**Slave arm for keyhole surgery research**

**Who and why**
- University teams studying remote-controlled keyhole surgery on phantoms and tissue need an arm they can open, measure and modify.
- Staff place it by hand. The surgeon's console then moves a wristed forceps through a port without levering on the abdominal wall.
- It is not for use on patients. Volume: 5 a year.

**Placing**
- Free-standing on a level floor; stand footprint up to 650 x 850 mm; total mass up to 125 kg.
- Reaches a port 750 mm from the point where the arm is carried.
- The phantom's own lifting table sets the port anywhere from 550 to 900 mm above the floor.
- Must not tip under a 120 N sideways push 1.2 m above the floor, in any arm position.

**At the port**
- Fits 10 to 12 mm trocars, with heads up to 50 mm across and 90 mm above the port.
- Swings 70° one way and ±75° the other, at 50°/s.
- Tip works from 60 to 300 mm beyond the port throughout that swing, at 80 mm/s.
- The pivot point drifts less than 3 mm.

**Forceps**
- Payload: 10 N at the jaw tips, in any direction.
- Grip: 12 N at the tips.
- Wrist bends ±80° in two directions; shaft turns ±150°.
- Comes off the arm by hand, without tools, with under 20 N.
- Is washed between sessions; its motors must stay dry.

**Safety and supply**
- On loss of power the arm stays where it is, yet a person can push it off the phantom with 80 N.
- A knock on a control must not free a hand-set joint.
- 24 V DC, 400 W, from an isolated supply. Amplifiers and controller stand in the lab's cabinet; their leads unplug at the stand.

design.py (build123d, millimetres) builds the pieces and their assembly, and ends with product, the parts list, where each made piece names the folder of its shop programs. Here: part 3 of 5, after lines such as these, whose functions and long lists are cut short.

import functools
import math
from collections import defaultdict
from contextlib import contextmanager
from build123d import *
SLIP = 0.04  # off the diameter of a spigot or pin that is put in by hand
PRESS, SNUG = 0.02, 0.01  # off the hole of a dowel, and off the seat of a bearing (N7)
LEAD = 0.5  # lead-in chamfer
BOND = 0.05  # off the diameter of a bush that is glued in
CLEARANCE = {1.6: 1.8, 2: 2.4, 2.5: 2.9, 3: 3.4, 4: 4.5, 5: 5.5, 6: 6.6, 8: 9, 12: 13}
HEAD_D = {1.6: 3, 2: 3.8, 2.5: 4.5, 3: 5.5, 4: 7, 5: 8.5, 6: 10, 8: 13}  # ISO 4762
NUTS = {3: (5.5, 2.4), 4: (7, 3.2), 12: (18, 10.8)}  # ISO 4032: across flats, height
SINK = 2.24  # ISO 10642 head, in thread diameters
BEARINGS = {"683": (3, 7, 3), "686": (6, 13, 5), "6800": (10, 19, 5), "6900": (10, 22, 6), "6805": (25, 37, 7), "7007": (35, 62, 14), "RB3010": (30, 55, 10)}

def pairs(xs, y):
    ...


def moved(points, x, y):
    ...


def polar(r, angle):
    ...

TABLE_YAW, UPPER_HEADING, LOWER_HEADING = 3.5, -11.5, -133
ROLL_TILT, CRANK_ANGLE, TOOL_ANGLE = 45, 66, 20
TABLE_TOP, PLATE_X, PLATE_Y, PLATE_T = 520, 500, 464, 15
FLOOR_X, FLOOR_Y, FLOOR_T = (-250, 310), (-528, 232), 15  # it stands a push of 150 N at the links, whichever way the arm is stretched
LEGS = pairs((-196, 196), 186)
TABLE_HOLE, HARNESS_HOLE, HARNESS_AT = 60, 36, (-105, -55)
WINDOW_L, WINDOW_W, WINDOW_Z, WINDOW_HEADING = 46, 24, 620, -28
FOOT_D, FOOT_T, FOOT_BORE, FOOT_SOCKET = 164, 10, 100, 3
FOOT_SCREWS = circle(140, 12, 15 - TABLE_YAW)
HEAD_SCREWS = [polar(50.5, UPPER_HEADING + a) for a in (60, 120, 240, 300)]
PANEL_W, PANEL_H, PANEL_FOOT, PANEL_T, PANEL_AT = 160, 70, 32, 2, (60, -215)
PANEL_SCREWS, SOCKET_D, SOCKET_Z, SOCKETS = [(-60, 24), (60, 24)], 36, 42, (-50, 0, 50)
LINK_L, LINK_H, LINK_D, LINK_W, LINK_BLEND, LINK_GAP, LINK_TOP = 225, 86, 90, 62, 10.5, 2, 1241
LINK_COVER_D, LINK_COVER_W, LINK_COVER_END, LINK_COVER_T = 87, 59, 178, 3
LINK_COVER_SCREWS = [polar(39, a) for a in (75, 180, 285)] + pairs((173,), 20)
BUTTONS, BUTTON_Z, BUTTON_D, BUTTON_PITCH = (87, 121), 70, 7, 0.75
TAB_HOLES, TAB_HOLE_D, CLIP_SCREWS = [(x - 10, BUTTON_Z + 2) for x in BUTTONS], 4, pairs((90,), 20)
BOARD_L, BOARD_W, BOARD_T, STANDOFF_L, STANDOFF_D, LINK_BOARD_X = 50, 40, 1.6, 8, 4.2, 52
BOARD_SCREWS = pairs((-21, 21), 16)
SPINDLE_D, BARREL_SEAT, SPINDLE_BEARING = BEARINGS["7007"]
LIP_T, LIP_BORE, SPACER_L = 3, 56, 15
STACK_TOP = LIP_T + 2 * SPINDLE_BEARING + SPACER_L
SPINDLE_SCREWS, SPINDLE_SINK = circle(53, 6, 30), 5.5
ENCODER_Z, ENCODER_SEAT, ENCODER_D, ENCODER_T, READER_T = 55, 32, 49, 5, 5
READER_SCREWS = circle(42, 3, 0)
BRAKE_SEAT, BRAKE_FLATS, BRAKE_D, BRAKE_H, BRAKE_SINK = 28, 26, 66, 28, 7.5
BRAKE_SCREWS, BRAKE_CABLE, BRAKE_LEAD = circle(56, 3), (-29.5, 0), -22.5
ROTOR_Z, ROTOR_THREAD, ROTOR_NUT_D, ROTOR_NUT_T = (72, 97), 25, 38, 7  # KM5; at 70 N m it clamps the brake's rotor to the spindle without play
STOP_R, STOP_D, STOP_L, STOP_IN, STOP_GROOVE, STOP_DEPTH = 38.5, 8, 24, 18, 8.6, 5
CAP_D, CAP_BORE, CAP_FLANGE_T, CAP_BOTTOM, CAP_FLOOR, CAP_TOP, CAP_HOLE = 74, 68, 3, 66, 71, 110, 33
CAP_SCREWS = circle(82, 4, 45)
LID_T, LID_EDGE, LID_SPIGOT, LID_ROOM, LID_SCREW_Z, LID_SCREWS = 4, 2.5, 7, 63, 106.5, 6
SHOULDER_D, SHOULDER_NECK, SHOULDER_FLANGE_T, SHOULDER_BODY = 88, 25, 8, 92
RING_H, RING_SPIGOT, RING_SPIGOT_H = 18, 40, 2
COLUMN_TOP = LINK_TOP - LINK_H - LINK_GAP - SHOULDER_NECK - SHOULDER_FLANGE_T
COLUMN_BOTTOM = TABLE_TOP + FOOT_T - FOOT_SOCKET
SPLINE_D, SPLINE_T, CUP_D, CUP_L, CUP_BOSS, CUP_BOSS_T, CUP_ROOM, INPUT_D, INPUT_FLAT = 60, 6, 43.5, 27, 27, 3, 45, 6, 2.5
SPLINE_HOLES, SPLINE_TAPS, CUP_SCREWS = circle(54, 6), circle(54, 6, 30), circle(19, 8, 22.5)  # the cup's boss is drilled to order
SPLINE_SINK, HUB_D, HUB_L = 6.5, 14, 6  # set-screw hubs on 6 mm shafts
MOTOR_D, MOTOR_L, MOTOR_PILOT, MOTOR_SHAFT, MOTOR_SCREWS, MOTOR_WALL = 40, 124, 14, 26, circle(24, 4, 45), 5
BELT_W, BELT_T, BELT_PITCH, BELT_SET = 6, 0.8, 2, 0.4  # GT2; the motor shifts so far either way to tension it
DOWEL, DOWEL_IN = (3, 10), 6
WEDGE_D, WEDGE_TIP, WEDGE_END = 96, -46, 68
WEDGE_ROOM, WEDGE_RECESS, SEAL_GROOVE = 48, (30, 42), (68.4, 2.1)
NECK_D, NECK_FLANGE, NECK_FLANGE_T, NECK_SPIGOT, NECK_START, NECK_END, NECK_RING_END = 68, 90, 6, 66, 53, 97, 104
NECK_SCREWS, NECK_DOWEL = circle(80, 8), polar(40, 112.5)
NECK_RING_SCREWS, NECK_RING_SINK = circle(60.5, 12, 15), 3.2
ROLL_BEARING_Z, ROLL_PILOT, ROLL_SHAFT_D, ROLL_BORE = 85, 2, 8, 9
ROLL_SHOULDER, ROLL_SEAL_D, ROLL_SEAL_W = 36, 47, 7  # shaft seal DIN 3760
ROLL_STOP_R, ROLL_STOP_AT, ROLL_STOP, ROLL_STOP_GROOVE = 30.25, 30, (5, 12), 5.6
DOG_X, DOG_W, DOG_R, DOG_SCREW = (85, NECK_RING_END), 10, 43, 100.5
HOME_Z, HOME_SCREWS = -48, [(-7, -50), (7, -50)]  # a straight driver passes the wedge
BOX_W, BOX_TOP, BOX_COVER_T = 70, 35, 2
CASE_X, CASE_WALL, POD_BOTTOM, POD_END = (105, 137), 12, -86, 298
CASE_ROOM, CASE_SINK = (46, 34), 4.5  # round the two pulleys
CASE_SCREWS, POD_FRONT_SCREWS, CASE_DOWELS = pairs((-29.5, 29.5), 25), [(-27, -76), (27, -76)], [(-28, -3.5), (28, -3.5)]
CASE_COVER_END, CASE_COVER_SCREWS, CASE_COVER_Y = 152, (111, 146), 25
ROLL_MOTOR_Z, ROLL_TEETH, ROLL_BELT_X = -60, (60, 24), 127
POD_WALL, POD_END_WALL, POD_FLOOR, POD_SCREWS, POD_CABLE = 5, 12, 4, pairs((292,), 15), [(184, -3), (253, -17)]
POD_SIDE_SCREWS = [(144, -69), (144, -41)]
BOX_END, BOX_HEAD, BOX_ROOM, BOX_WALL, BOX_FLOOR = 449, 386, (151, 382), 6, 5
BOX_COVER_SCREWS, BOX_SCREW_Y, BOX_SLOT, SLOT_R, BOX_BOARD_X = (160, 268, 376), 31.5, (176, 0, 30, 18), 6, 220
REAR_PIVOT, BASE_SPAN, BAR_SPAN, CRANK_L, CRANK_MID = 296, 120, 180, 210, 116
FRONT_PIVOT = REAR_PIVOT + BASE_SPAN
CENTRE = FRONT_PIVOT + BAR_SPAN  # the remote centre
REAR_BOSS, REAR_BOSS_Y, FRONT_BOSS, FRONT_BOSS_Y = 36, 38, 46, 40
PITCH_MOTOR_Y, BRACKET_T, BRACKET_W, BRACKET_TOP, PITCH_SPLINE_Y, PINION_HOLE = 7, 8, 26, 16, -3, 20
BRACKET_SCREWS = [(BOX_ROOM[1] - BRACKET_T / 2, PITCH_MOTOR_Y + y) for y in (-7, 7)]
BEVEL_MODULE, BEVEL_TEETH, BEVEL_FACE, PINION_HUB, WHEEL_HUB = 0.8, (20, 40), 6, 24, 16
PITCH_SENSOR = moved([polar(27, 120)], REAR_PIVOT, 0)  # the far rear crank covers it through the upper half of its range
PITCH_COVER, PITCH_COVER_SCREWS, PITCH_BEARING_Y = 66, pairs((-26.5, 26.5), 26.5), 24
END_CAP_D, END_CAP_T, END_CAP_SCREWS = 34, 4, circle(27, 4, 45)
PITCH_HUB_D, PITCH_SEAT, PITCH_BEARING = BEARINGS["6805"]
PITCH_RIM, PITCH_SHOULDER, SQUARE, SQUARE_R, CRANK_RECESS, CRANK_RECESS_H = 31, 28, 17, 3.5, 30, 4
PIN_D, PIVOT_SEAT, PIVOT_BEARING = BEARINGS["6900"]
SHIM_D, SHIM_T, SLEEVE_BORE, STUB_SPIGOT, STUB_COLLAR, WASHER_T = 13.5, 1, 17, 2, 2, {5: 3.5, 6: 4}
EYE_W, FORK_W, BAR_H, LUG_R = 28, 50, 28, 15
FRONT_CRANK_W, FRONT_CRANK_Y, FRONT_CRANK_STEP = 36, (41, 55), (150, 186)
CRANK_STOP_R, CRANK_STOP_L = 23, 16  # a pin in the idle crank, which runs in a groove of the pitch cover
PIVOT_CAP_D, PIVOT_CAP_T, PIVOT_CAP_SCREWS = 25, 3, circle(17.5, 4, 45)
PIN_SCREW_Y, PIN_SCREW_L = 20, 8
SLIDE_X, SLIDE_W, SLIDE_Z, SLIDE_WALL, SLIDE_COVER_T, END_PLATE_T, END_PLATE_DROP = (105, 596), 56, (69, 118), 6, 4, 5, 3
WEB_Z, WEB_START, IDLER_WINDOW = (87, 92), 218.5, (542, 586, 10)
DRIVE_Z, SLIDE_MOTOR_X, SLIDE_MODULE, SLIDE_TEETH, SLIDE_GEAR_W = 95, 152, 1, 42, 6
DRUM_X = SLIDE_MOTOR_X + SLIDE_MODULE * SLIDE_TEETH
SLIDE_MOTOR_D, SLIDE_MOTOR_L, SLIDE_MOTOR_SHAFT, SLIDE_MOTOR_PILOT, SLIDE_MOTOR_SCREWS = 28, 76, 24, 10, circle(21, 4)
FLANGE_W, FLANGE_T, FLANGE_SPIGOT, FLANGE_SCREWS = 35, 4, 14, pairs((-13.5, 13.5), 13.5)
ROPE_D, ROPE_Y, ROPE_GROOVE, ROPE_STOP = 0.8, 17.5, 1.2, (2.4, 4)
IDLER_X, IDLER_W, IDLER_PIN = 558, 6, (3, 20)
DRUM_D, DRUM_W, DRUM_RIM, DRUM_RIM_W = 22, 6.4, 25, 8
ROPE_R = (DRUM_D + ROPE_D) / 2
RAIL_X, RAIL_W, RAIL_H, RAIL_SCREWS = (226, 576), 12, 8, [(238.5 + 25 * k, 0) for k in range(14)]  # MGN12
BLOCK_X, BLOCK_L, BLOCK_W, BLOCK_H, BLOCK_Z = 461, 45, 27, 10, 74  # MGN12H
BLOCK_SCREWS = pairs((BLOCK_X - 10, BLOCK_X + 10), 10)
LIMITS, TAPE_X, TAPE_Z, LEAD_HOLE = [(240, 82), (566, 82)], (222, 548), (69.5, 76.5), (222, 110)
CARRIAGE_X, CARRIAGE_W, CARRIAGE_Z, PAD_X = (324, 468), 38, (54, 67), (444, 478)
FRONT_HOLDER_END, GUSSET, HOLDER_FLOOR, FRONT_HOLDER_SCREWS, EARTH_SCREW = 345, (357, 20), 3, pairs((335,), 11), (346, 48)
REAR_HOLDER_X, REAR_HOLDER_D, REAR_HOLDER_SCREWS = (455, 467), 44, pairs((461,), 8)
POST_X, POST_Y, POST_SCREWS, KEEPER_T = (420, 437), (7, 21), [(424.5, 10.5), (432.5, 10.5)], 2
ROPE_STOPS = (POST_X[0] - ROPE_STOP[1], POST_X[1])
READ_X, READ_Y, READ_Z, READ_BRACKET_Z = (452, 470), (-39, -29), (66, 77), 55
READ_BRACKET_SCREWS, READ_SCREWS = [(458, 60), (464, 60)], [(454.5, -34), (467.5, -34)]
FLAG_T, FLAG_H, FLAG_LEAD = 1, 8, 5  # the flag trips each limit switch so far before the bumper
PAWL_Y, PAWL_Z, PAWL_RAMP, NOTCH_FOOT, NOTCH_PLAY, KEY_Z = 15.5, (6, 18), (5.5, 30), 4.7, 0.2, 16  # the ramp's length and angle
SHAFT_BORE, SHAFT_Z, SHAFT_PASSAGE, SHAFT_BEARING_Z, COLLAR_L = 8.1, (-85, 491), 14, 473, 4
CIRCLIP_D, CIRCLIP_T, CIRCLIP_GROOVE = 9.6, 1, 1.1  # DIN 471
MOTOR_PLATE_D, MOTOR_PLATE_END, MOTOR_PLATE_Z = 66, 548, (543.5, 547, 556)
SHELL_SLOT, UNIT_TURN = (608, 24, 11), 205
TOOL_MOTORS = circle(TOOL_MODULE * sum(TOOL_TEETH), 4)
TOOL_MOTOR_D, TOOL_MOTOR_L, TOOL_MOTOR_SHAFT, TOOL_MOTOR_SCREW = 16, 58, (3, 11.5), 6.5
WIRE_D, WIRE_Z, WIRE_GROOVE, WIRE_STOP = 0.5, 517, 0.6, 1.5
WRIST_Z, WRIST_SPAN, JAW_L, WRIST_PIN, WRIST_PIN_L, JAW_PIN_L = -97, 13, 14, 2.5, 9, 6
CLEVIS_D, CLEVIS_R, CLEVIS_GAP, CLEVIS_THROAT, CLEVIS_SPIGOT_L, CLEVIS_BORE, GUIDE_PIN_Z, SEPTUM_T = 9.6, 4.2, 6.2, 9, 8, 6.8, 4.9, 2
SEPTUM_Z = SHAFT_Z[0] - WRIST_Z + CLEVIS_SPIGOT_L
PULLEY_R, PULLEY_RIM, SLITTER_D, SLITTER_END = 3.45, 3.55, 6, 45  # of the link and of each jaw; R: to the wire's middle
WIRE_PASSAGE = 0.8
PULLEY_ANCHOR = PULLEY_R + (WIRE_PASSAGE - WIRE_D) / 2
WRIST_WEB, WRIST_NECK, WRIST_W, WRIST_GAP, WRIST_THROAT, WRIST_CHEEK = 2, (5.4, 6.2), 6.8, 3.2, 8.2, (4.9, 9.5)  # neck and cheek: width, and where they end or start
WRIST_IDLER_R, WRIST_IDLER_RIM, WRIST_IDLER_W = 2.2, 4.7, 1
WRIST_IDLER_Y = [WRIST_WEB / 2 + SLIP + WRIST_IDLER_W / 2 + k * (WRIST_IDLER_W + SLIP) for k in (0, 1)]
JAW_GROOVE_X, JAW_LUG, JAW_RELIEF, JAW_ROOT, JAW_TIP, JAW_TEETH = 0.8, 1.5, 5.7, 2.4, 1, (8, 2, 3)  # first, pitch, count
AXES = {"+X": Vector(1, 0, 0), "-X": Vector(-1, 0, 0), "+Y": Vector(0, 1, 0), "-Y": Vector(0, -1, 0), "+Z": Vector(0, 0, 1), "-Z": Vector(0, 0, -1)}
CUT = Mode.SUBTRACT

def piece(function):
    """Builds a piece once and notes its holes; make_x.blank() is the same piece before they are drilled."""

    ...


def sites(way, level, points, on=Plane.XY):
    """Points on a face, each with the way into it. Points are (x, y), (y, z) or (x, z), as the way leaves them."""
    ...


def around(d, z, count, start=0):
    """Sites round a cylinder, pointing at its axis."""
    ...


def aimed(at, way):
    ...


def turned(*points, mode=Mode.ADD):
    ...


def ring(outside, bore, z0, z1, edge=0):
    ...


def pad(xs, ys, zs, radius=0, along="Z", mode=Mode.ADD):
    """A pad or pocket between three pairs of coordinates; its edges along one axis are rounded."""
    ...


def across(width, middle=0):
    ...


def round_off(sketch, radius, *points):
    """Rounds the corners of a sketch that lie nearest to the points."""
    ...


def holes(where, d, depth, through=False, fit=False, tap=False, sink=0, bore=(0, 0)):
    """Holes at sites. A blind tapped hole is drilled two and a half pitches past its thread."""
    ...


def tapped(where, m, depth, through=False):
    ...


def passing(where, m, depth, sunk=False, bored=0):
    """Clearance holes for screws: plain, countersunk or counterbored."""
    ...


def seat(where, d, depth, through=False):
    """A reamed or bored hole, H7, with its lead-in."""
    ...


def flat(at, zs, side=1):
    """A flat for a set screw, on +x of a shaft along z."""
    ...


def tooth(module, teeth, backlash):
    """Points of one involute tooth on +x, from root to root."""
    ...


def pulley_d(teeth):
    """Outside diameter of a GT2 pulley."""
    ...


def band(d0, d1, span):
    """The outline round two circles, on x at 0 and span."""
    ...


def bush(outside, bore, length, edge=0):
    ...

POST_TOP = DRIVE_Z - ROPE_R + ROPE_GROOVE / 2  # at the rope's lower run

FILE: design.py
@piece
def make_clevis():
    """The wrist's pitch pin lies along y at the origin, and the guide pin above it."""
    shoulder = SHAFT_Z[0] - WRIST_Z
    with BuildPart() as part:
        turned((0, -CLEVIS_R), (CLEVIS_D, -CLEVIS_R), (CLEVIS_D, shoulder), (SHAFT_BORE - 0.1, shoulder), (SHAFT_BORE - 0.1, SEPTUM_Z, 0.2), (0, SEPTUM_Z))
        with BuildSketch(Plane.XZ):
            Circle(CLEVIS_R)
            Rectangle(2 * CLEVIS_D, 3 * shoulder, align=(Align.CENTER, Align.MIN))
        extrude(amount=CLEVIS_D, both=True, mode=Mode.INTERSECT)
        pad(across(2 * CLEVIS_D), across(CLEVIS_GAP), (-CLEVIS_D, CLEVIS_THROAT), 1.6, "X", CUT)
        holes(sites("-Z", SEPTUM_Z, [(0, 0)]), CLEVIS_BORE, SEPTUM_Z - CLEVIS_THROAT + 1.6)
        seat(sites("-Y", CLEVIS_D / 2, [(0, 0), (0, GUIDE_PIN_Z)]), WRIST_PIN - PRESS, CLEVIS_D, True)
    return part.part


SLITTER_R = PULLEY_R - WIRE_D / 2 + SLITTER_D / 2


def wire_groove(plane):
    """What a slitting disc takes as it goes round a pulley; it runs out on each side of the neck or blade."""
    with BuildSketch() as sweep:
        SlotArc(Edge.make_circle(SLITTER_R, start_angle=SLITTER_END, end_angle=360 - SLITTER_END), SLITTER_D, rotation=-90)
    extrude(plane * sweep.sketch, WIRE_GROOVE / 2, both=True, mode=CUT)


def pulley_anchor(plane, front, back):
    """Two passages carry the groove on to a cross hole at the pulley's far end, in which a ball is crimped on the wire: each strand has a quarter turn to pay out."""
    holes(sites("+Z", front, [(0, -PULLEY_ANCHOR)], plane), WIRE_STOP, back - front, True)
    for side, way in ((1, "-X"), (-1, "+X")):
        slanted = Plane(plane.location * Rot(0, 0, side * SLITTER_END / 2))
        holes(sites(way, side * PULLEY_R, [(-PULLEY_ANCHOR, 0)], slanted), WIRE_PASSAGE, PULLEY_R + PULLEY_ANCHOR * math.sin(math.radians(SLITTER_END / 2)))


@piece
def make_wrist_link():
    """A thin web with the pitch wire's pulley, between the idlers; below them it widens to the jaws' fork."""
    (neck, shoulder), (cheek, step) = WRIST_NECK, WRIST_CHEEK
    end, flare = WRIST_SPAN + cheek / 2, shoulder - (WRIST_W - neck) / 2
    half = [(WRIST_W / 2, -end), (WRIST_W / 2, -shoulder), (neck / 2, -flare), (neck / 2, 0)]
    with BuildPart() as part:
        with BuildSketch(Plane.XZ) as front:
            Circle(PULLEY_RIM)
            Polygon(*half, *[(-x, z) for x, z in half[::-1]], align=None)
            round_off(front, 1.1, *[(side * neck / 2, z) for side in (-1, 1) for z in (-PULLEY_R, -flare)])
        extrude(amount=cheek / 2, both=True)
        with BuildSketch(Plane.YZ):
            Rectangle(WRIST_WEB, 2 * WRIST_SPAN)
            with Locations((0, -WRIST_SPAN)):
                Circle(cheek / 2)
                Rectangle(cheek, WRIST_SPAN - step, align=(Align.CENTER, Align.MIN))
        extrude(amount=WRIST_W, both=True, mode=Mode.INTERSECT)
        pad(across(WRIST_GAP), across(2 * cheek), (-2 * WRIST_SPAN, -WRIST_THROAT), 1.1, "Y", CUT)
        wire_groove(Plane.XZ)
        seat(sites("-Y", WRIST_WEB / 2, [(0, 0)]), WRIST_PIN + SLIP, WRIST_WEB, True)
        seat(sites("-X", WRIST_W / 2, [(0, -WRIST_SPAN)]), WRIST_PIN - PRESS, WRIST_W, True)
        pulley_anchor(Plane.XZ, *across(WRIST_WEB))
    return part.part


@piece
def make_jaw():
    """Its grooved pulley fills one half of the wrist link's fork, its blade lies on +y."""
    half, (first, pitch, count) = WRIST_GAP / 2 - 0.03, JAW_TEETH
    with BuildPart() as part:
        with BuildSketch(Plane.YZ) as outline:
            Circle(PULLEY_RIM)
            Polygon((0.02, 0), (0.02, -JAW_L), (JAW_TIP, -JAW_L), (JAW_ROOT, -JAW_L / 3), (JAW_ROOT, 0), align=None)
            with Locations((0, -PULLEY_ANCHOR)):
                Circle(JAW_LUG)
            round_off(outline, 0.55, (0.02, -PULLEY_ANCHOR - JAW_LUG), (-JAW_LUG, -PULLEY_R), (JAW_ROOT, -PULLEY_R))
            with Locations(*[(-0.3, -first - pitch * k) for k in range(count)]):
                Circle(0.6, mode=CUT)
        extrude(amount=half, both=True)
        with BuildSketch(Plane.YZ.offset(0.02)):
            Circle(JAW_RELIEF)
        extrude(amount=-WRIST_GAP, mode=CUT)
        wire_groove(Plane.YZ.offset(JAW_GROOVE_X))
        seat(sites("+X", 0.02, [(0, 0)]), WRIST_PIN + SLIP, half - 0.02, True)
        pulley_anchor(Plane.YZ.offset(JAW_GROOVE_X), 0.02 - JAW_GROOVE_X, half - JAW_GROOVE_X)
    return part.part


@piece
def make_brake_board():
    with BuildPart() as part:
        pad(across(BOARD_L), across(BOARD_W), (0, BOARD_T))
        holes(sites("-Z", BOARD_T, BOARD_SCREWS), 3.2, BOARD_T, True)
    return part.part


# ================================================================ Bought parts, to their catalogue sizes


@piece
def make_screw(kind, m, length):
    key = {1.6: 1.5, 2: 1.5, 2.5: 2, 3: 2.5, 4: 3, 5: 4, 6: 5, 8: 6}[m]
    tip = [(0, -length), (m, -length, 0.1 * m)]
    with BuildPart() as part:
        if kind == "Cap":
            turned(*tip, (m, 0), (HEAD_D[m], 0), (HEAD_D[m], m, 0.1 * m), (0, m))
            top, deep = m, 0.55 * m
        elif kind == "Flat":
            turned(*tip, (m, -0.62 * m), (SINK * m, 0), (0, 0))
            top, deep, key = 0, 0.44 * m, 0.63 * m
        elif kind == "Button":
            turned(*tip, (m, 0), (1.9 * m, 0), (1.9 * m, 0.08 * m), (1.7 * m, 0.22 * m), (0.8 * m, 0.55 * m), (0, 0.55 * m))
            top, deep, key = 0.55 * m, 0.33 * m, 0.63 * m
        else:
            turned(*tip, (m, 0), (0, 0))
            top, deep, key = 0, 0.39 * length, 0.48 * m
        with BuildSketch(Plane.XY.offset(top)):
            RegularPolygon(key / 2, 6, major_radius=False)
        extrude(amount=-deep, mode=CUT)
    return part.part


@piece
def make_bearing_ring(size, outer):
    bore, outside, width = BEARINGS[size]
    between = bore + 0.32 * (outside - bore)
    with BuildPart() as part:
        if outer:
            turned((between + 0.5, 0), (outside, 0, 0.3), (outside, width, 0.3), (between + 0.5, width))
        else:
            turned((bore, 0, 0.3), (between, 0), (between, width), (bore, width, 0.3))
    return part.part


@piece
def make_dowel(d, length):
    with BuildPart() as part:
        turned((0, 0), (d, 0, d / 10), (d, length, d / 10), (0, length))
    return part.part


@piece
def make_tube(outside, bore, length):
    return bush(outside, bore, length)


@piece
def make_table_grommet():
    """The table's top is z = 0."""
    outside, bore = HARNESS_HOLE - 4 * BOND, HARNESS_HOLE - 4
    with BuildPart() as part:
        turned((bore, -PLATE_T - 1, -0.8), (outside, -PLATE_T - 1), (outside, 0), (HARNESS_HOLE + 6, 0), (HARNESS_HOLE + 6, 1.5), (bore, 1.5, -1.4))
    return part.part


@piece
def make_slot_edging():
    x, y, length, width = BOX_SLOT
    with BuildPart() as part:
        for grow, zs, mode in ((-BOND, (BOX_TOP - BOX_COVER_T - 1, BOX_TOP), Mode.ADD), (1, (BOX_TOP, BOX_TOP + 0.8), Mode.ADD), (-1, (0, 2 * BOX_TOP), CUT)):
            pad(across(length + 2 * grow, x), across(width + 2 * grow, y), zs, SLOT_R + grow, mode=mode)
    return part.part


@piece
def make_nut(m):
    flats, height = NUTS[m]
    with BuildPart() as part:
        with BuildSketch():
            RegularPolygon(flats / 2, 6, major_radius=False)
        extrude(amount=height)
        turned((m, 0), (1.17 * flats, 0, 0.08 * flats), (1.17 * flats, height, 0.08 * flats), (m, height), mode=Mode.INTERSECT)
    return part.part


@piece
def make_socket():
    with BuildPart() as part:
        turned((0, -18), (SOCKET_D, -18), (SOCKET_D, 0), (SOCKET_D + 7, 0), (SOCKET_D + 7, 3), (SOCKET_D + 2, 3), (SOCKET_D + 2, 14), (SOCKET_D - 2, 14), (SOCKET_D - 2, 6), (0, 6))
    return part.part


@piece
def make_panel_nut(d, flats, height):
    with BuildPart() as part:
        with BuildSketch():
            RegularPolygon(flats / 2, 6, major_radius=False)
            Circle(d / 2, mode=CUT)
        extrude(amount=height)
    return part.part


@piece
def make_button():
    with BuildPart() as part:
        turned((0, -14), (9.5, -14), (9.5, -4), (BUTTON_D, -4), (BUTTON_D, 3), (4, 3), (4, 8), (0, 8))
        for x in (-2.25, 2.25):
            pad(across(1.5, x), across(0.6), (-19.1, -14))
    return part.part


@piece
def make_locknut(d, outside, height):
    """KM series."""
    with BuildPart() as part:
        turned((d, 0), ((d + outside) / 2, 0), (outside, 2), (outside, height), (d, height))
        with PolarLocations(outside / 2, 4):
            Box(4, 5, 2 * height, mode=CUT)
    return part.part


@piece
def make_encoder_reader():
    with BuildPart() as part:
        ring(ENCODER_D + 1, ENCODER_SEAT + 2, CAP_BOTTOM - READER_T, CAP_BOTTOM)
        tapped(sites("-Z", CAP_BOTTOM, READER_SCREWS), 2.5, READER_T, True)
    return part.part


BRAKE_ROTOR = [(36, ROTOR_Z[0]), (36, 74), (47, 74), (47, 82), (36, 82), (36, ROTOR_Z[1])]  # diameter, z: hub and pack of friction discs


@piece
def make_brake_stator():
    room = [(d + 0.4, z + gap) for (d, z), gap in zip(BRAKE_ROTOR, (CAP_FLOOR - ROTOR_Z[0], -0.2, -0.2, 0.2, 0.2, -0.2))]
    room += [(ROTOR_NUT_D + 1, room[-1][1]), (ROTOR_NUT_D + 1, CAP_FLOOR + BRAKE_H)]
    with BuildPart() as part:
        turned((BRAKE_D, CAP_FLOOR), (BRAKE_D, CAP_FLOOR + BRAKE_H, 1), *room[::-1])
        passing(sites("-Z", CAP_FLOOR + BRAKE_H, BRAKE_SCREWS), 4, BRAKE_H, bored=BRAKE_SINK)
        pad((-BRAKE_D, BRAKE_CABLE[0] + 3.5), across(7), (CAP_FLOOR, CAP_TOP), 3, mode=CUT)
        with Locations(*[(x, y, CAP_FLOOR) for x, y in READER_SCREWS]):
            Cylinder(2.5, 5.4, mode=CUT)
    return part.part


@piece
def make_brake_rotor():
    with BuildPart() as part:
        turned((0, ROTOR_Z[0]), *BRAKE_ROTOR, (0, ROTOR_Z[1]))
        with BuildSketch(Plane.XY.offset(CAP_FLOOR)):
            Circle(BRAKE_SEAT / 2)
            Rectangle(BRAKE_FLATS, BRAKE_SEAT + 1, mode=Mode.INTERSECT)
        extrude(amount=BRAKE_H, mode=CUT)
    return part.part


@piece
def make_circular_spline():
    """The parts of a strain-wave set start at z = 0, the cup's open end."""
    with BuildPart() as part:
        turned((CUP_D + 0.2, 0), (SPLINE_D, 0, 0.3), (SPLINE_D, SPLINE_T, 0.3), (CUP_D + 0.2, SPLINE_T))
        passing(sites("+Z", 0, SPLINE_HOLES), 3, SPLINE_T)
        tapped(sites("-Z", SPLINE_T, SPLINE_TAPS), 3, SPLINE_T, True)
    return part.part


@piece
def make_flexspline():
    floor = CUP_L - CUP_BOSS_T
    with BuildPart() as part:
        turned((CUP_D - 1.2, 0), (CUP_D, 0), (CUP_D, floor + 0.6), (CUP_BOSS, floor + 0.6), (CUP_BOSS, CUP_L), (10, CUP_L), (10, floor), (CUP_D - 1.2, floor))
        passing(sites("+Z", floor, CUP_SCREWS), 4, CUP_BOSS_T)
    return part.part


@piece
def make_wave_generator():
    """Its hub lies below z = 0."""
    rim = CUP_D - 1.4
    with BuildPart() as part:
        turned((INPUT_D, -HUB_L), (HUB_D, -HUB_L), (HUB_D, 0), (31, 0), (31, 0.8), (rim - 3, 0.8), (rim - 3, 0), (rim, 0), (rim, SPLINE_T), (INPUT_D, SPLINE_T))
        tapped(around(HUB_D, -HUB_L / 2, 1), 3, (HUB_D - INPUT_D) / 2 + 0.5, True)
    return part.part


@piece
def make_seal():
    with BuildPart() as part:
        Torus(NECK_SPIGOT / 2 + 0.75, 0.75)
    return part.part


@piece
def make_shaft_seal():
    lip, case = ROLL_SHOULDER - 0.4, ROLL_SEAL_D - 3
    with BuildPart() as part:
        turned((case, 0), (ROLL_SEAL_D, 0, 0.3), (ROLL_SEAL_D, ROLL_SEAL_W), (lip + 3, ROLL_SEAL_W), (lip, 2), (lip + 1.5, 1), (lip + 3.5, 1), (lip + 5, ROLL_SEAL_W - 1.5), (case, ROLL_SEAL_W - 1.5))
    return part.part


@piece
def make_circlip():
    with BuildPart() as part:
        with BuildSketch():
            with Locations((-0.3, 0)):
                Circle(CIRCLIP_D / 2 + 1.5)
            with Locations(*pairs((6.4,), 1.9)):
                Circle(1.6)
                Circle(0.75, mode=CUT)
            Circle(CIRCLIP_D / 2, mode=CUT)
            Rectangle(CIRCLIP_D, 1, align=(Align.MIN, Align.CENTER), mode=CUT)
        extrude(amount=CIRCLIP_T)
    return part.part


def in_clevis(x, y):
    """Where a wire that comes up from x, y lies in the clevis's bore."""
    near = min(1, (CLEVIS_BORE - WIRE_GROOVE) / 2 / math.hypot(x, y))
    return x * near, y * near


@piece
def make_septum():
    """Keeps gas and fluid out of the shaft; a needle pierces it for each wire."""
    wires = [(PULLEY_R, 0), *[(-WRIST_IDLER_R, y) for y in WRIST_IDLER_Y]]
    with BuildPart() as part:
        with BuildSketch():
            Circle((SHAFT_BORE - BOND) / 2)
            with Locations(*[in_clevis(side * x, side * y) for x, y in wires for side in (-1, 1)]):
                Circle(WIRE_D / 2, mode=CUT)
        extrude(amount=SEPTUM_T)
    return part.part


def motor_case(steps, pilot, shaft_d):
    """A motor behind z = 0: its pilot, then (diameter, end) of each part; the bore holds the rotor's shaft."""
    outline = [(shaft_d + 0.1, 2), (pilot, 2, 0.2), (pilot, 0)]
    for (d, end), start in zip(steps, [0] + [e for _, e in steps]):
        outline += [(d, -start, 0.3), (d, -end)]
    turned(*outline, (0, -steps[-1][1]), (0, -32), (shaft_d + 0.1, -32), (shaft_d + 0.1, -31), (2 * shaft_d + 0.2, -31), (2 * shaft_d + 0.2, -9.9), (shaft_d + 0.1, -9.9))


@piece
def make_motor_shaft(d, length):
    with BuildPart() as part:
        turned((0, -30.9), (2 * d, -30.9), (2 * d, -10), (d, -10), (d, length, 0.3), (0, length))
        flat(d / 2 - 0.5, (4, length))
    return part.part


@piece
def make_drive_motor():
    """Motor, brake and encoder."""
    with BuildPart() as part:
        motor_case([(MOTOR_D, 71), (MOTOR_D - 4, 104), (MOTOR_D - 8, MOTOR_L)], MOTOR_PILOT, INPUT_D)
        tapped(sites("-Z", 0, MOTOR_SCREWS), 3, 6.5)
    return part.part


@piece
def make_slide_motor():
    """Gearhead, motor, brake and encoder."""
    with BuildPart() as part:
        motor_case([(SLIDE_MOTOR_D, 34), (SLIDE_MOTOR_D - 2, 56), (SLIDE_MOTOR_D + 2, SLIDE_MOTOR_L)], SLIDE_MOTOR_PILOT, INPUT_D)
        pad((-SLIDE_MOTOR_D / 2 - 4, -10), across(16), (-SLIDE_MOTOR_L + 1, -SLIDE_MOTOR_L + 12), 1)
        tapped(sites("-Z", 0, SLIDE_MOTOR_SCREWS), 2.5, 5.5)
    return part.part


@piece
def make_tool_motor():
    """Gearhead, motor and encoder."""
    with BuildPart() as part:
        motor_case([(TOOL_MOTOR_D, 24), (TOOL_MOTOR_D - 0.8, 51), (TOOL_MOTOR_D - 2, TOOL_MOTOR_L)], 7 - SLIP, TOOL_MOTOR_SHAFT[0])
        tapped(sites("-Z", 0, pairs((0,), TOOL_MOTOR_SCREW)), 1.6, 3.5)
    return part.part


def toothed_wheel(teeth, bore):
    """A GT2 wheel with both flanges, about z = 0."""
    d, half = pulley_d(teeth), BELT_W / 2 + 0.3
    with BuildSketch() as rim:
        Circle(d / 2)
        with PolarLocations(d / 2 - 0.2, teeth):
            Circle(0.55, mode=CUT)
        Circle(bore / 2, mode=CUT)
    extrude(rim.sketch, half, both=True)
    for side in (-1, 1):
        ring(d + 3, bore, *sorted((side * half, side * (BELT_W / 2 + 1))))


@piece
def make_pulley(teeth, bore):
    start, hub = BELT_W / 2 + 1, bore + 8
    with BuildPart() as part:
        toothed_wheel(teeth, bore)
        ring(hub, bore, start, start + HUB_L - 0.5)
        ring(bore + 2, bore, -start - 0.5, -start)
        tapped(around(hub, start + HUB_L / 2, 1), 3, 4.5, True)
    return part.part


@piece
def make_idler():
    with BuildPart() as part:
        half = IDLER_W / 2
        turned((6.1, -half), (DRUM_RIM, -half), (DRUM_RIM, -2), (DRUM_D, -ROPE_D / 2), (DRUM_D, ROPE_D / 2), (DRUM_RIM, 2), (DRUM_RIM, half), (6.1, half))
    return part.part

@piece
def make_belt(teeth_0, teeth_1, span):
    d0, d1 = pulley_d(teeth_0), pulley_d(teeth_1)
    with BuildPart() as part:
        extrude(band(d0 + 2 * BELT_T, d1 + 2 * BELT_T, span), BELT_W / 2, both=True)
        extrude(band(d0, d1, span), BELT_W / 2, both=True, mode=CUT)
    return part.part


@piece
def make_bevel_gear(teeth, mate, hub_end):
    """A straight bevel gear whose cone has its tip at the origin, and its hub toward -z."""
    r, drop = BEVEL_MODULE * teeth / 2, BEVEL_MODULE * mate / 2
    cone, back = math.hypot(r, drop), r * math.hypot(r, drop) / drop
    near = 1 - BEVEL_FACE / cone
    on_cone = lambda a, b, k=1: Vector(r + (a - back) * drop / cone, b, -drop + (a - back) * r / cone) * k
    profile = tooth(BEVEL_MODULE, 2 * back / BEVEL_MODULE, 0.12)
    profile = [(profile[0][0] - 0.3, profile[0][1]), *profile[1:-1], (profile[0][0] - 0.3, profile[-1][1])]
    one = Solid.make_loft([Wire.make_polygon([on_cone(*p, k) for p in profile]) for k in (0.998, near + 0.002)], True)
    root, heel = on_cone(back - 1.25 * BEVEL_MODULE, 0), on_cone(back - 2.2 * BEVEL_MODULE, 0)
    hub = min(HUB_D, 2 * heel.X)
    with BuildPart() as part:
        turned((INPUT_D, -hub_end), (hub, -hub_end), *[(hub, heel.Z)] * (hub == HUB_D), (2 * heel.X, heel.Z), (2 * root.X, root.Z), (2 * root.X * near, root.Z * near), (INPUT_D, root.Z * near))
        with PolarLocations(0, teeth):
            add(one)
        tapped(around(hub, HUB_L / 2 - hub_end, 1), 3, (hub - INPUT_D) / 2 + 0.5, True)
    return part.part


@piece
def make_home_sensor():
    with BuildPart() as part:
        pad((CASE_X[0] - 6, CASE_X[0]), across(20), across(8, HOME_Z), 1, "X")
        passing(sites("+X", CASE_X[0] - 6, HOME_SCREWS), 2, 6)
    return part.part


@piece
def make_proximity_switch(reach):
    """An M5 barrel; reach: from its locknut to its face."""
    with BuildPart() as part:
        turned((0, -reach), (5, -reach), (5, 0), (8, 0), (8, 2.5), (5, 2.5), (5, 9), (3.5, 12), (0, 12))
    return part.part


def rail_outline(play):
    with BuildSketch() as sketch:
        with Locations((0, WEB_Z[0] - RAIL_H / 2)):
            Rectangle(RAIL_W + 2 * play, RAIL_H + 2 * play)
        with Locations(*[(side * RAIL_W / 2, WEB_Z[0] - 5.5) for side in (-1, 1)]):
            Circle(1.2 - play, mode=CUT)
    return sketch.sketch


@piece
def make_rail():
    with BuildPart() as part:
        extrude(Plane.YZ.offset(RAIL_X[0]) * rail_outline(0), RAIL_X[1] - RAIL_X[0], dir=(1, 0, 0))
        passing(sites("+Z", WEB_Z[0] - RAIL_H, RAIL_SCREWS), 3, RAIL_H, bored=4.5)
    return part.part


@piece
def make_rail_block():
    with BuildPart() as part:
        pad(across(BLOCK_L, BLOCK_X), across(BLOCK_W), (BLOCK_Z, BLOCK_Z + BLOCK_H))
        extrude(Plane.YZ.offset(BLOCK_X) * rail_outline(0.03), BLOCK_L, both=True, mode=CUT)
        tapped(sites("+Z", BLOCK_Z, BLOCK_SCREWS), 3, 4.5)
    return part.part


@piece
def make_scale_tape():
    with BuildPart() as part:
        pad(TAPE_X, (-SLIDE_W / 2 - 0.3, -SLIDE_W / 2), TAPE_Z)
    return part.part


@piece
def make_read_head():
    with BuildPart() as part:
        pad(READ_X, READ_Y, READ_Z, 1)
        holes(sites("-Z", READ_Z[1], READ_SCREWS), CLEARANCE[2], READ_Z[1] - READ_Z[0], True, bore=(4.2, 3))
    return part.part


# ================================================================ Where each copy stands, on which body, and the order of assembly
# All screws, set screws and locknuts are set with medium threadlocker, but for the three that free the motor pack.

places, bodies, joins, standard = defaultdict(list), defaultdict(list), [], {}
benches = [[]]  # the steps of the robot, and of the groups that are being built aside
X, Y, Z = AXES["+X"], AXES["+Y"], AXES["+Z"]
HERE, FLIP = Location(), Rot(180, 0, 0)
ALONG, FAR, NEAR = Rot(0, 90, 0), Rot(-90, 0, 0), Rot(90, 0, 0)  # a round piece's z along +x, +y and -y


def point(frame, *at):
    return [round(v, 4) for v in (frame * Pos(*at)).position]


def direction(frame, way):
    return [round(v, 6) for v in (frame * Pos(way)).position - frame.position]


def copy(name, body, at):
    places[name].append(at)
    bodies[body].append(f"{name}-{len(places[name])}")
    return bodies[body][-1]


def step(copies, frame=HERE, *moves, **words):
    """One step; the moves lead from the copies' place outward."""
    if len(moves) == 1:
        words |= {"from": direction(frame, moves[0].normalized()), "travel": round(moves[0].length, 1)}
    elif moves:
        words["path"] = [direction(frame, move) for move in moves]
    benches[-1].append({"put": copies, **words})


def put(name, body, frame, *moves, at=(HERE,), join=None, **words):
    copies = [copy(name, body, frame * spot) for spot in (at if isinstance(at, (list, tuple)) else [at])]
    step(copies, frame, *moves, **words)
    joins.extend([each, *join] for each in copies if join)
    return copies[0]


@contextmanager
def group(name, frame, *moves):
    benches.append([])
    yield
    steps = benches.pop()
    benches[-1].append({"group": name, "steps": steps})
    step(["@" + name], frame, *moves)


def screws(kind, m, length, body, frame, where, *aside):
    name = f"{kind} screw M{m}x{length}"
    standard[name] = {"bought": f"{dict(Cap='ISO4762', Flat='ISO10642', Button='ISO7380', Set='ISO4026')[kind]} M{m}x{length}"}
    ways = defaultdict(list)
    for at, way in where:
        ways[tuple(way)].append(aimed(at, way))
    for way, spots in ways.items():
        put(name, body, frame, Vector(way) * -(length + 1), *aside, at=spots)


def bearing(size, frame, move, outer, inner):
    """Both rings in one step. outer and inner: the body, and the copy that the ring is pressed in or on, if any."""
    rings = [copy(f"Bearing {size} {which}", body, frame) for which, (body, _) in (("outer", outer), ("inner", inner))]
    step(rings, frame, move)
    joins.extend([each, seat_of, "press"] for each, (_, seat_of) in zip(rings, (outer, inner)) if seat_of)
    return rings


def motor(name, fixed, turning, frame, *moves, turn=0):
    copies = [copy(name, fixed, frame), copy(name + " rotor", turning, frame * Rot(0, 0, turn))]
    step(copies, frame, *moves)
    return copies


def hub_screw(body, frame, z, tip=INPUT_FLAT, m=3, length=4):
    screws("Set", m, length, body, frame, around(2 * (tip + length), z, 1))


def cup_screws(length, body, frame):
    """Class 12.9 with plain heads, tightened in two crosses; their friction carries over 60 N m."""
    for k in (0, 1):
        screws("Cap", 4, length, body, frame, sites("+Z", CUP_L - CUP_BOSS_T, CUP_SCREWS[k::2]))


def brake_board(cover, body, frame):
    """Standoffs and board under a cover whose outer face is z = 0."""
    put("Standoff", body, frame * FLIP, -Z * 10, at=[Pos(*p) for p in BOARD_SCREWS], join=(cover, "press"))
    put("Brake board", body, frame * FLIP, Z * 20, at=Pos(0, 0, STANDOFF_L))
    screws("Button", 3, 6, body, frame, sites("+Z", -STANDOFF_L - BOARD_T, BOARD_SCREWS))


TABLE = Rot(0, 0, TABLE_YAW)
UPPER = Pos(0, 0, LINK_TOP - LINK_H) * Rot(0, 0, UPPER_HEADING)
SHOULDER = Pos(0, 0, LINK_TOP - LINK_H - LINK_GAP) * FLIP
ELBOW = UPPER * Pos(LINK_L, 0, 0)
LOWER = ELBOW * Pos(0, 0, -LINK_GAP - LINK_H) * Rot(0, 0, LOWER_HEADING - UPPER_HEADING)
SWIVEL = LOWER * Pos(LINK_L, 0, 0)
WEDGE = SWIVEL * Pos(0, 0, -LINK_GAP - RING_H) * Rot(0, 0, -LOWER_HEADING)
BOX = WEDGE * Rot(0, ROLL_TILT, 0)
NECK = BOX * ALONG
CRANK_TURN = ROLL_TILT + CRANK_ANGLE
REAR, FRONT = (BOX * Pos(x, 0, 0) * Rot(0, -CRANK_TURN, 0) for x in (REAR_PIVOT, FRONT_PIVOT))
UPPER_BAR, LOWER_BAR = (crank * Pos(s, 0, 0) * Rot(0, CRANK_TURN, 0) for crank, s in ((REAR, CRANK_L), (FRONT, CRANK_MID)))
SLIDE = BOX * Pos(CENTRE, 0, 0) * Rot(0, -ROLL_TILT - TOOL_ANGLE, 0)
TOOL = SLIDE * ALONG
UNIT = TOOL * Rot(0, 0, UNIT_TURN)
WRIST = TOOL * Pos(0, 0, WRIST_Z)
JAWS = WRIST * Pos(0, 0, -WRIST_SPAN)
PANEL = TABLE * Pos(*PANEL_AT, FLOOR_T)
ROLL_MOTOR = BOX * Pos(CASE_X[1] + POD_END_WALL, 0, ROLL_MOTOR_Z) * Rot(0, -90, 0)
PITCH_MOTOR = BOX * Pos(BOX_ROOM[1] - BRACKET_T, PITCH_MOTOR_Y, 0) * ALONG
SLIDE_MOTOR = SLIDE * Pos(SLIDE_MOTOR_X, -SLIDE_W / 2 - FLANGE_T, DRIVE_Z) * FAR
PITCH_AXIS, DRUM, IDLER = BOX * Pos(FRONT_PIVOT, 0, 0), SLIDE * Pos(DRUM_X, 0, DRIVE_Z), SLIDE * Pos(IDLER_X, ROPE_Y, DRIVE_Z)
SPINDLES = {name: UNIT * Rot(0, 0, 90 * k) * Pos(*TOOL_MOTORS[0]) for k, name in enumerate(("roll pinion", "pitch capstan", "yaw capstan", "grip capstan"))}
TOOL_DRIVES = {name: frame * Pos(0, 0, MOTOR_PLATE_Z[1]) * FLIP for name, frame in SPINDLES.items()}


def build_stand():
    put("Floor plate", "stand", TABLE)
    put("Leg", "stand", TABLE, Z * 25, at=[Pos(*p, FLOOR_T) for p in LEGS])
    with group("sockets", PANEL, Z * 30):
        put("Socket panel", "stand", PANEL)
        put("Socket", "stand", PANEL, -Y * 25, at=[Pos(x, 0, SOCKET_Z) * NEAR for x in SOCKETS])
        put("Socket nut", "stand", PANEL, Y * 25, at=[Pos(x, PANEL_T, SOCKET_Z) * FAR for x in SOCKETS])
    screws("Cap", 5, 12, "stand", PANEL, sites("-Z", PANEL_T, PANEL_SCREWS))
    table = put("Table plate", "stand", TABLE, Z * 60, at=Pos(0, 0, TABLE_TOP - PLATE_T))
    put("Table grommet", "stand", TABLE, Z * 25, at=Pos(*HARNESS_AT, TABLE_TOP), join=(table, "glue"))
    put("Leg washer", "stand", TABLE, Z * 40, at=[Pos(*p, TABLE_TOP) for p in LEGS])
    put("Leg nut", "stand", TABLE, Z * 40, at=[Pos(*p, TABLE_TOP + 2.5) for p in LEGS])
    with group("column", HERE, Z * 30):  # TIG fillet welds
        foot = put("Column foot", "stand", TABLE * Pos(0, 0, TABLE_TOP))
        tube = put("Column", "stand", Pos(0, 0, COLUMN_BOTTOM) * Rot(0, 0, WINDOW_HEADING), Z * 20, join=(foot, "weld"))
        put("Column head", "stand", Pos(0, 0, COLUMN_TOP), Z * 30, join=(tube, "weld"))
    screws("Cap", 8, 20, "stand", TABLE, sites("-Z", TABLE_TOP + FOOT_T, FOOT_SCREWS))


def spindle(turning, frame, length):
    """frame: the barrel's, turned with the spindle."""
    shaft = put("Spindle", turning, frame, Z * 20)
    screws("Cap", 5, length, turning, frame, sites("-Z", -LINK_GAP - SPINDLE_SINK, SPINDLE_SCREWS))
    return shaft


def stop_pin(barrel, fixed, frame):
    put("Stop pin", fixed, frame, -Z * STOP_L, at=Pos(-STOP_R, 0, STOP_IN - STOP_L), join=(barrel, "press"))


def positioning_joint(name, fixed, turning, frame, spun, shaft):
    """Everything that goes into a barrel over its spindle."""
    out = Z * (CAP_TOP + 10)
    bearing("7007", frame * Pos(0, 0, LIP_T), out, (fixed, None), (turning, None))
    put("Inner spacer", turning, frame, out, at=Pos(0, 0, LIP_T + SPINDLE_BEARING))
    put("Outer spacer", fixed, frame, out, at=Pos(0, 0, LIP_T + SPINDLE_BEARING))
    bearing("7007", frame * Pos(0, 0, STACK_TOP - SPINDLE_BEARING), out, (fixed, None), (turning, None))
    put("Locknut", turning, spun, Z * 60, at=Pos(0, 0, STACK_TOP))
    put("Encoder ring", turning, spun, Z * 60, at=Pos(0, 0, ENCODER_Z), join=(shaft, "glue"))
    put("Retainer", fixed, frame, Z * 60)
    with group(name + " cap", frame, Z * 50):
        cap = put("Cap", fixed, frame)
        put("Cable bush", fixed, frame, -Z * 10, at=Pos(*BRAKE_CABLE, CAP_BOTTOM), join=(cap, "glue"))
        put("Encoder reader", fixed, frame, -Z * 15)
        screws("Cap", 2.5, 8, fixed, frame, sites("-Z", CAP_FLOOR, READER_SCREWS))
    screws("Cap", 4, 10, fixed, frame, sites("-Z", LINK_H + CAP_FLANGE_T, CAP_SCREWS))
    step([copy("Brake", fixed, frame), copy("Brake rotor", turning, spun)], frame, Z * 50)
    screws("Cap", 4, 25, fixed, frame, sites("-Z", CAP_FLOOR + BRAKE_H - BRAKE_SINK, BRAKE_SCREWS))
    put("Rotor nut", turning, spun, Z * 20, at=Pos(0, 0, ROTOR_Z[1]))
    put("Cap lid", fixed, frame, Z * 15, at=Pos(0, 0, CAP_TOP))
    screws("Set", 3, 3, fixed, frame, around(CAP_D - SLIP, LID_SCREW_Z, LID_SCREWS, 15))


def link_fittings(body, frame, side, cover_frame):
    spots = [Pos(x, side * LINK_W / 2, BUTTON_Z) * (FAR if side > 0 else NEAR) for x in BUTTONS]
    put("Release button", body, frame, -Y * 15 * side, -Z * 100 * side, at=spots)
    put("Button nut", body, frame, Y * 15 * side, at=spots)
    with group(body + " cover", cover_frame, Z * 30):
        cover = put("Link cover", body, cover_frame * Pos(0, 0, -LINK_COVER_T))
        brake_board(cover, body, cover_frame * Pos(LINK_BOARD_X, 0, 0))
    screws("Flat", 3, 8, body, cover_frame, sites("-Z", 0, LINK_COVER_SCREWS))


def build_positioning():
    shoulder_spun, elbow_spun, swivel_spun = UPPER * Pos(0, 0, -LINK_GAP) * FLIP, LOWER * Pos(0, 0, LINK_H + LINK_GAP), WEDGE * Pos(0, 0, RING_H + LINK_GAP)
    with group("shoulder", HERE, Z * 100):
        barrel = put("Upper link", "upper link", UPPER)
        stop_pin(barrel, "upper link", ELBOW)
        shaft = spindle("upper link", shoulder_spun, 12)
        with group("shoulder housing", SHOULDER, Z * 110):
            stop_pin(put("Shoulder housing", "stand", SHOULDER), "stand", SHOULDER)
        positioning_joint("shoulder", "stand", "upper link", SHOULDER, shoulder_spun, shaft)
    screws("Cap", 5, 16, "stand", HERE, sites("-Z", COLUMN_TOP + SHOULDER_FLANGE_T, HEAD_SCREWS))
    with group("lower link", HERE, -Z * 120):
        stop_pin(put("Lower link", "lower link", LOWER), "lower link", SWIVEL)
        screws("Flat", 3, 8, "lower link", LOWER, sites("-Z", LINK_H, CLIP_SCREWS))
        shaft = spindle("lower link", elbow_spun, 12)
    positioning_joint("elbow", "upper link", "lower link", ELBOW, elbow_spun, shaft)
    link_fittings("upper link", UPPER, -1, UPPER * Pos(0, 0, LINK_H))
    link_fittings("lower link", LOWER, 1, LOWER * FLIP)
    with group("wedge", HERE, -Z * 120):
        wedge = put("Wedge", "wedge", NECK)
        put("Dowel", "wedge", NECK, Z * 15, at=Pos(*NECK_DOWEL, WEDGE_END - DOWEL_IN), join=(wedge, "press"))
        put("Swivel ring", "wedge", WEDGE, Z * 10)
        shaft = spindle("wedge", swivel_spun, 20)
    positioning_joint("swivel", "lower link", "wedge", SWIVEL, swivel_spun, shaft)


def build_pitch_drive(housing):
    far, near = PITCH_AXIS * FAR, PITCH_AXIS * NEAR
    reducer = near * Pos(0, 0, -PITCH_SPLINE_Y)
    apex = PITCH_AXIS * Pos(0, PITCH_MOTOR_Y, 0)
    with group("pitch hub", BOX, Y * 100):
        hub = put("Pitch hub", "front crank", FRONT * NEAR)
        bearing("686", reducer * Pos(0, 0, CUP_L), -Z * 15, ("front crank", hub), ("pitch input", None))
        bearing("6805", near * Pos(0, 0, FRONT_BOSS_Y - 1 - PITCH_BEARING), Z * 30, ("housing", housing), ("front crank", None))
        cup = FRONT * NEAR * Pos(0, 0, -PITCH_SPLINE_Y)
        put("Flexspline", "front crank", cup, -Z * 10)
        cup_screws(8, "front crank", cup)
    put("Circular spline", "housing", reducer, -Z * 60)
    screws("Cap", 3, 25, "housing", BOX, sites("+Y", SPLINE_SINK - BOX_W / 2, moved(SPLINE_TAPS, FRONT_PIVOT, 0)))
    with group("pitch input", BOX, Y * 85):
        put("Pitch shaft", "pitch input", far)
        wave, wheel = far * Pos(0, 0, PITCH_SPLINE_Y - SPLINE_T), apex * NEAR
        put("Wave generator", "pitch input", wave, Z * 50)
        hub_screw("pitch input", wave, -HUB_L / 2)
        put("Input sleeve", "pitch input", far, Z * 40, at=Pos(0, 0, PITCH_SPLINE_Y))
        gear = put("Bevel wheel", "pitch input", wheel, -Z * 25)
        hub_screw("pitch input", wheel, HUB_L / 2 - WHEEL_HUB)
        put("Input shim", "pitch input", far, Z * 10, at=Pos(0, 0, PITCH_MOTOR_Y + WHEEL_HUB), join=(gear, "glue"))
    with group("pitch cover", BOX, Y * 30):
        cover = put("Pitch cover", "housing", far)
        bearing("686", far * Pos(0, 0, PITCH_BEARING_Y), -Z * 15, ("housing", cover), ("pitch input", None))
    screws("Flat", 4, 12, "housing", far, sites("-Z", FRONT_BOSS_Y, PITCH_COVER_SCREWS))
    with group("pitch motor", BOX, -X * 30, Z * 80):
        put("Motor bracket", "housing", BOX)
        motor("Drive motor", "housing", "pitch rotor", PITCH_MOTOR, -Z * 35, turn=180 / BEVEL_TEETH[0])
        screws("Cap", 3, 10, "housing", PITCH_MOTOR, sites("-Z", MOTOR_WALL, MOTOR_SCREWS))
        pinion = apex * ALONG * Rot(0, 0, 180 / BEVEL_TEETH[0])
        put("Bevel pinion", "pitch rotor", pinion, Z * 20)
        hub_screw("pitch rotor", pinion, HUB_L / 2 - PINION_HUB)
    screws("Flat", 4, 12, "housing", BOX, sites("+Z", -BOX_TOP, BRACKET_SCREWS))
    put("Pitch sensor", "housing", BOX, -Y * 12, Z * 30, at=[Pos(x, BOX_W / 2 - BOX_WALL, z) * NEAR for x, z in PITCH_SENSOR])
    cap = BOX * Pos(BOX_END, PITCH_MOTOR_Y, 0) * ALONG
    put("End cap", "housing", cap, Z * 10)
    screws("Cap", 2.5, 8, "housing", cap, sites("-Z", END_CAP_T, END_CAP_SCREWS))


def build_roll_drive(housing):
    """For a new belt the arm is parted at the neck's flange: with the wave generator off, gear case, neck and reducer come away as one."""
    width = BEARINGS["686"][2]
    big, small = NECK * Pos(0, 0, ROLL_BELT_X), NECK * Pos(-ROLL_MOTOR_Z, 0, ROLL_BELT_X)
    bearing("686", NECK * Pos(0, 0, CASE_X[1]), -Z * 15, ("housing", housing), ("roll input", None))
    put("Roll shaft", "roll input", NECK, -Z * 15)
    with group("belt drive", NECK, -Z * 90):
        put("Roll pulley", "roll input", big)
        put("Roll belt", "housing", big, in_place="wound")  # an endless belt, laid round the loose pulley
        put("Motor pulley", "roll rotor", small, -X * 22, Z * 20)
    for body, frame, tip in (("roll input", big, INPUT_FLAT + 1), ("roll rotor", small, INPUT_FLAT)):
        hub_screw(body, frame, BELT_W / 2 + 1 + HUB_L / 2, tip)
    put("Dowel", "housing", BOX, -X * 15, at=[Pos(CASE_X[1] + DOWEL_IN, *p) * ALONG * FLIP for p in CASE_DOWELS], join=(housing, "press"))
    with group("gear case", BOX, -X * 110):
        case = put("Gear case", "housing", BOX)
        bearing("686", NECK * Pos(0, 0, CASE_X[0] + CASE_WALL - width), Z * 35, ("housing", case), ("roll input", None))
    screws("Cap", 4, 35, "housing", BOX, sites("+X", CASE_X[0] + CASE_SINK, CASE_SCREWS + POD_FRONT_SCREWS))
    with group("neck", NECK, -Z * 80):
        put("Neck", "wedge", NECK)
        bearing("RB3010", NECK * Pos(0, 0, ROLL_BEARING_Z), Z * 20, ("wedge", None), ("housing", None))
        with group("neck ring", NECK, Z * 10):
            clamp = put("Neck ring", "wedge", NECK)
            put("Roll seal", "wedge", NECK, Z * 15, at=Pos(0, 0, NECK_RING_END - ROLL_SEAL_W), join=(clamp, "press"))
            put("Roll stop pin", "wedge", NECK, Z * 15, at=Pos(*polar(ROLL_STOP_R, ROLL_STOP_AT), CASE_X[0] + STOP_DEPTH - LEAD - ROLL_STOP[1]), join=(clamp, "press"))
        screws("Cap", 3, 10, "wedge", NECK, sites("-Z", NECK_RING_END - NECK_RING_SINK, NECK_RING_SCREWS))
        put("Roll hub", "housing", NECK, -Z * 60)
        put("Roll spacer", "housing", NECK, Z * 20)
    reducer = NECK * Pos(0, 0, NECK_START)
    put("Flexspline", "housing", reducer, -Z * 45)
    cup_screws(40, "housing", reducer)
    put("Circular spline", "wedge", reducer, -Z * 20)
    screws("Cap", 3, 12, "wedge", reducer, sites("+Z", 0, SPLINE_HOLES))
    put("Wave generator", "roll input", reducer, -Z * 20)
    hub_screw("roll input", reducer, -HUB_L / 2)
    put("Neck seal", "wedge", NECK, -Z * 30, at=Pos(0, 0, WEDGE_END - SEAL_GROOVE[1] / 2))


def build_housing():
    with group("housing", BOX, X * 40):
        housing = put("Housing", "housing", BOX)
        with group("pod", BOX, -Z * 20):
            put("Pod", "housing", BOX)
            motor("Drive motor", "housing", "roll rotor", ROLL_MOTOR, -Z * 3, X * 60, turn=180)
            screws("Cap", 3, 10, "housing", ROLL_MOTOR, sites("-Z", MOTOR_WALL, MOTOR_SCREWS))
            screws("Button", 3, 6, "housing", BOX, sites("+Y", -BOX_W / 2, POD_SIDE_SCREWS))
        screws("Cap", 4, 12, "housing", BOX, sites("-Z", BOX_FLOOR - BOX_TOP, POD_SCREWS))
        build_pitch_drive(housing)
        build_roll_drive(housing)
        put("Case cover", "housing", BOX, Z * 10)
        with group("housing cover", BOX, Z * 30):
            cover = put("Housing cover", "housing", BOX)
            put("Slot edging", "housing", BOX, Z * 10, join=(cover, "glue"))
            brake_board(cover, "housing", BOX * Pos(BOX_BOARD_X, 0, BOX_TOP))
        screws("Flat", 2.5, 6, "housing", BOX, sites("-Z", BOX_TOP, pairs(CASE_COVER_SCREWS, CASE_COVER_Y) + pairs(BOX_COVER_SCREWS, BOX_SCREW_Y)))
    for x, y in NECK_SCREWS:
        screws("Cap", 4, 16, "wedge", NECK, sites("-Z", WEDGE_END + NECK_FLANGE_T, [(x, y)]), Vector(x, y) * 2)
    put("Roll dog", "wedge", NECK, X * 0.5, Y * 60)
    screws("Cap", 2.5, 10, "wedge", NECK, around(2 * (DOG_R - 4), DOG_SCREW, 1))
    put("Home sensor", "housing", BOX, -X * 15)
    screws("Cap", 2, 10, "housing", BOX, sites("+X", CASE_X[0] - 6, HOME_SCREWS))


def stub_pivot(name, body, crank, face):
    """A crank leg on a stub; face: the housing's face, with z outward."""
    stub = put("Stub", "housing", face, Z * 12)
    with group(name + " leg", face, Z * 120):
        leg = put(name.rstrip(" 12"), body, crank)
        if name == "Idle crank":
            put("Crank stop pin", body, crank, -Y * CRANK_STOP_L, at=Pos(CRANK_STOP_R, FRONT_BOSS_Y - STOP_DEPTH + LEAD, 0) * FAR, join=(leg, "press"))
        bearing("6900", face * Pos(0, 0, STUB_COLLAR), Z * 20, (body, leg), ("housing", None))
    top = STUB_COLLAR + PIVOT_BEARING
    put("Stub washer", "housing", face, Z * 15, at=Pos(0, 0, top))
    screws("Flat", 5, 20, "housing", face, sites("-Z", top + WASHER_T[5], [(0, 0)]))


def eye(holder, body, pinned, frame, width):
    """Sleeve, set screw, spacer and two bearings in a bore along y; the inner rings belong to the pin's body."""
    for name, carrier in (("sleeve", body), ("spacer", pinned)):
        put(f"{'Pivot' if width == EYE_W else 'Long'} {name}", carrier, frame * FAR, Z * width, at=Pos(0, 0, PIVOT_BEARING - width / 2))
    screws("Set", 3, 3, body, frame, sites("-Z", (PIVOT_SEAT - SLIP) / 2 + 3, [(0, 0)]))
    for side in (FAR, NEAR):
        bearing("6900", frame * side * Pos(0, 0, width / 2 - PIVOT_BEARING), Z * 30, (body, holder), (pinned, None))


def pivot_cap(body, frame, side, half):
    face = frame * side * Pos(0, 0, half)
    put("Pivot cap", body, face, Z * 10)
    screws("Flat", 2.5, 8, body, face, sites("-Z", PIVOT_CAP_T, PIVOT_CAP_SCREWS))
    screws("Flat", 4, 10, body, face, sites("-Z", PIVOT_CAP_T, [(0, 0)]))


def pin_screws(body, frame, way, aside=False):
    """They lock a pivot pin in both of its eyes."""
    level = PIN_D / 2 - SLIP / 4 + PIN_SCREW_L
    for y in (-PIN_SCREW_Y, PIN_SCREW_Y):
        screws("Set", 3, PIN_SCREW_L, body, frame, sites(way, level, [(y, 0) if way == "-X" else (0, y)]), *[Y * y] * aside)


def build_linkage():
    near = FRONT * NEAR
    put("Hub spacer", "front crank", near, Z * 20)
    put("Drive crank", "front crank", FRONT * FLIP, Y * 25)
    washer = FRONT_CRANK_Y[1] - CRANK_RECESS_H
    put("Hub washer", "front crank", near, Z * 15, at=Pos(0, 0, washer))
    screws("Flat", 6, 12, "front crank", near, sites("-Z", washer + WASHER_T[6], [(0, 0)]))
    stub_pivot("Rear crank 1", "rear crank", REAR * FLIP, BOX * Pos(REAR_PIVOT, -REAR_BOSS_Y, 0) * NEAR)
    pivots = [("rear crank", REAR * Pos(CRANK_L, 0, 0), "Pivot pin", "Pivot shim", EYE_W / 2, FORK_W / 2),
              ("front crank", FRONT * Pos(CRANK_L, 0, 0), "Pivot pin", "Pivot shim", EYE_W / 2, FORK_W / 2),
              ("front crank", FRONT * Pos(CRANK_MID, 0, 0), "Long pin", "Pivot spacer", FORK_W / 2, FRONT_CRANK_Y[1])]
    for body, frame, pin, shim, inner, half in pivots:
        put(pin, body, frame * FAR, Z * 30)
        pivot_cap(body, frame, NEAR, half)
        put(shim, body, frame * NEAR, -Z * 2 * half, at=Pos(0, 0, inner))
    with group("upper bar", BOX, Y * 90):
        bar = put("Upper bar", "upper bar", UPPER_BAR)
        eye(bar, "upper bar", "rear crank", UPPER_BAR, EYE_W)
        eye(bar, "upper bar", "front crank", UPPER_BAR * Pos(BASE_SPAN, 0, 0), EYE_W)
    with group("lower bar", BOX, Y * 90):
        eye(put("Lower bar", "lower bar", LOWER_BAR), "lower bar", "front crank", LOWER_BAR, FORK_W)
    for body, frame, _, shim, inner, half in pivots:
        put(shim, body, frame * FAR, Z * half, at=Pos(0, 0, inner))
    stub_pivot("Rear crank 2", "rear crank", REAR, BOX * Pos(REAR_PIVOT, REAR_BOSS_Y, 0) * FAR)
    stub_pivot("Idle crank", "front crank", FRONT, PITCH_AXIS * Pos(0, FRONT_BOSS_Y, 0) * FAR)
    for body, frame, _, _, _, half in pivots:
        pivot_cap(body, frame, FAR, half)
    for body, frame, *_ in pivots[:2]:
        pin_screws(body, frame, "-X")


def build_carriage():
    with group("carriage", SLIDE, -Z * 40):
        put("Carriage", "carriage", SLIDE)
        for name, where, level in (("Front holder", FRONT_HOLDER_SCREWS, CARRIAGE_Z[1] - 4.5), ("Rear holder", REAR_HOLDER_SCREWS, BLOCK_Z - 11.5)):
            put(name, "carriage", SLIDE, -Z * 15)
            screws("Cap", 4, 16, "carriage", SLIDE, sites("-Z", level, where))
        put("Dowel", "carriage", SLIDE, X * 20, at=Pos(FRONT_HOLDER_END - DOWEL_IN, 0, KEY_Z) * ALONG, join=("Front holder-1", "press"))
        screws("Button", 4, 6, "carriage", SLIDE, sites("+Y", -CARRIAGE_W / 2, [EARTH_SCREW]))
        put("Rope post", "carriage", SLIDE, Z * 15)
        put("Rope stop", "carriage", SLIDE, Z * 15, at=[Pos(x, ROPE_Y, DRIVE_Z - ROPE_R) * ALONG for x in ROPE_STOPS])
        put("Rope keeper", "carriage", SLIDE, Z * 15)
        screws("Flat", 2.5, 25, "carriage", SLIDE, sites("-Z", POST_TOP + KEEPER_T, POST_SCREWS))
    screws("Cap", 3, 16, "carriage", SLIDE, sites("+Z", CARRIAGE_Z[0] + 7, BLOCK_SCREWS))
    put("Limit flag", "carriage", SLIDE, -Y * FLAG_T, -Z * 20, -Y * 20)
    with group("read head", SLIDE, -Y * 20):
        put("Head bracket", "carriage", SLIDE)
        put("Read head", "carriage", SLIDE, Z * 15)
        screws("Cap", 2, 12, "carriage", SLIDE, sites("-Z", READ_Z[1] - 3, READ_SCREWS))
    screws("Cap", 2.5, 20, "carriage", SLIDE, sites("+Y", READ_Y[0] + 4, READ_BRACKET_SCREWS))
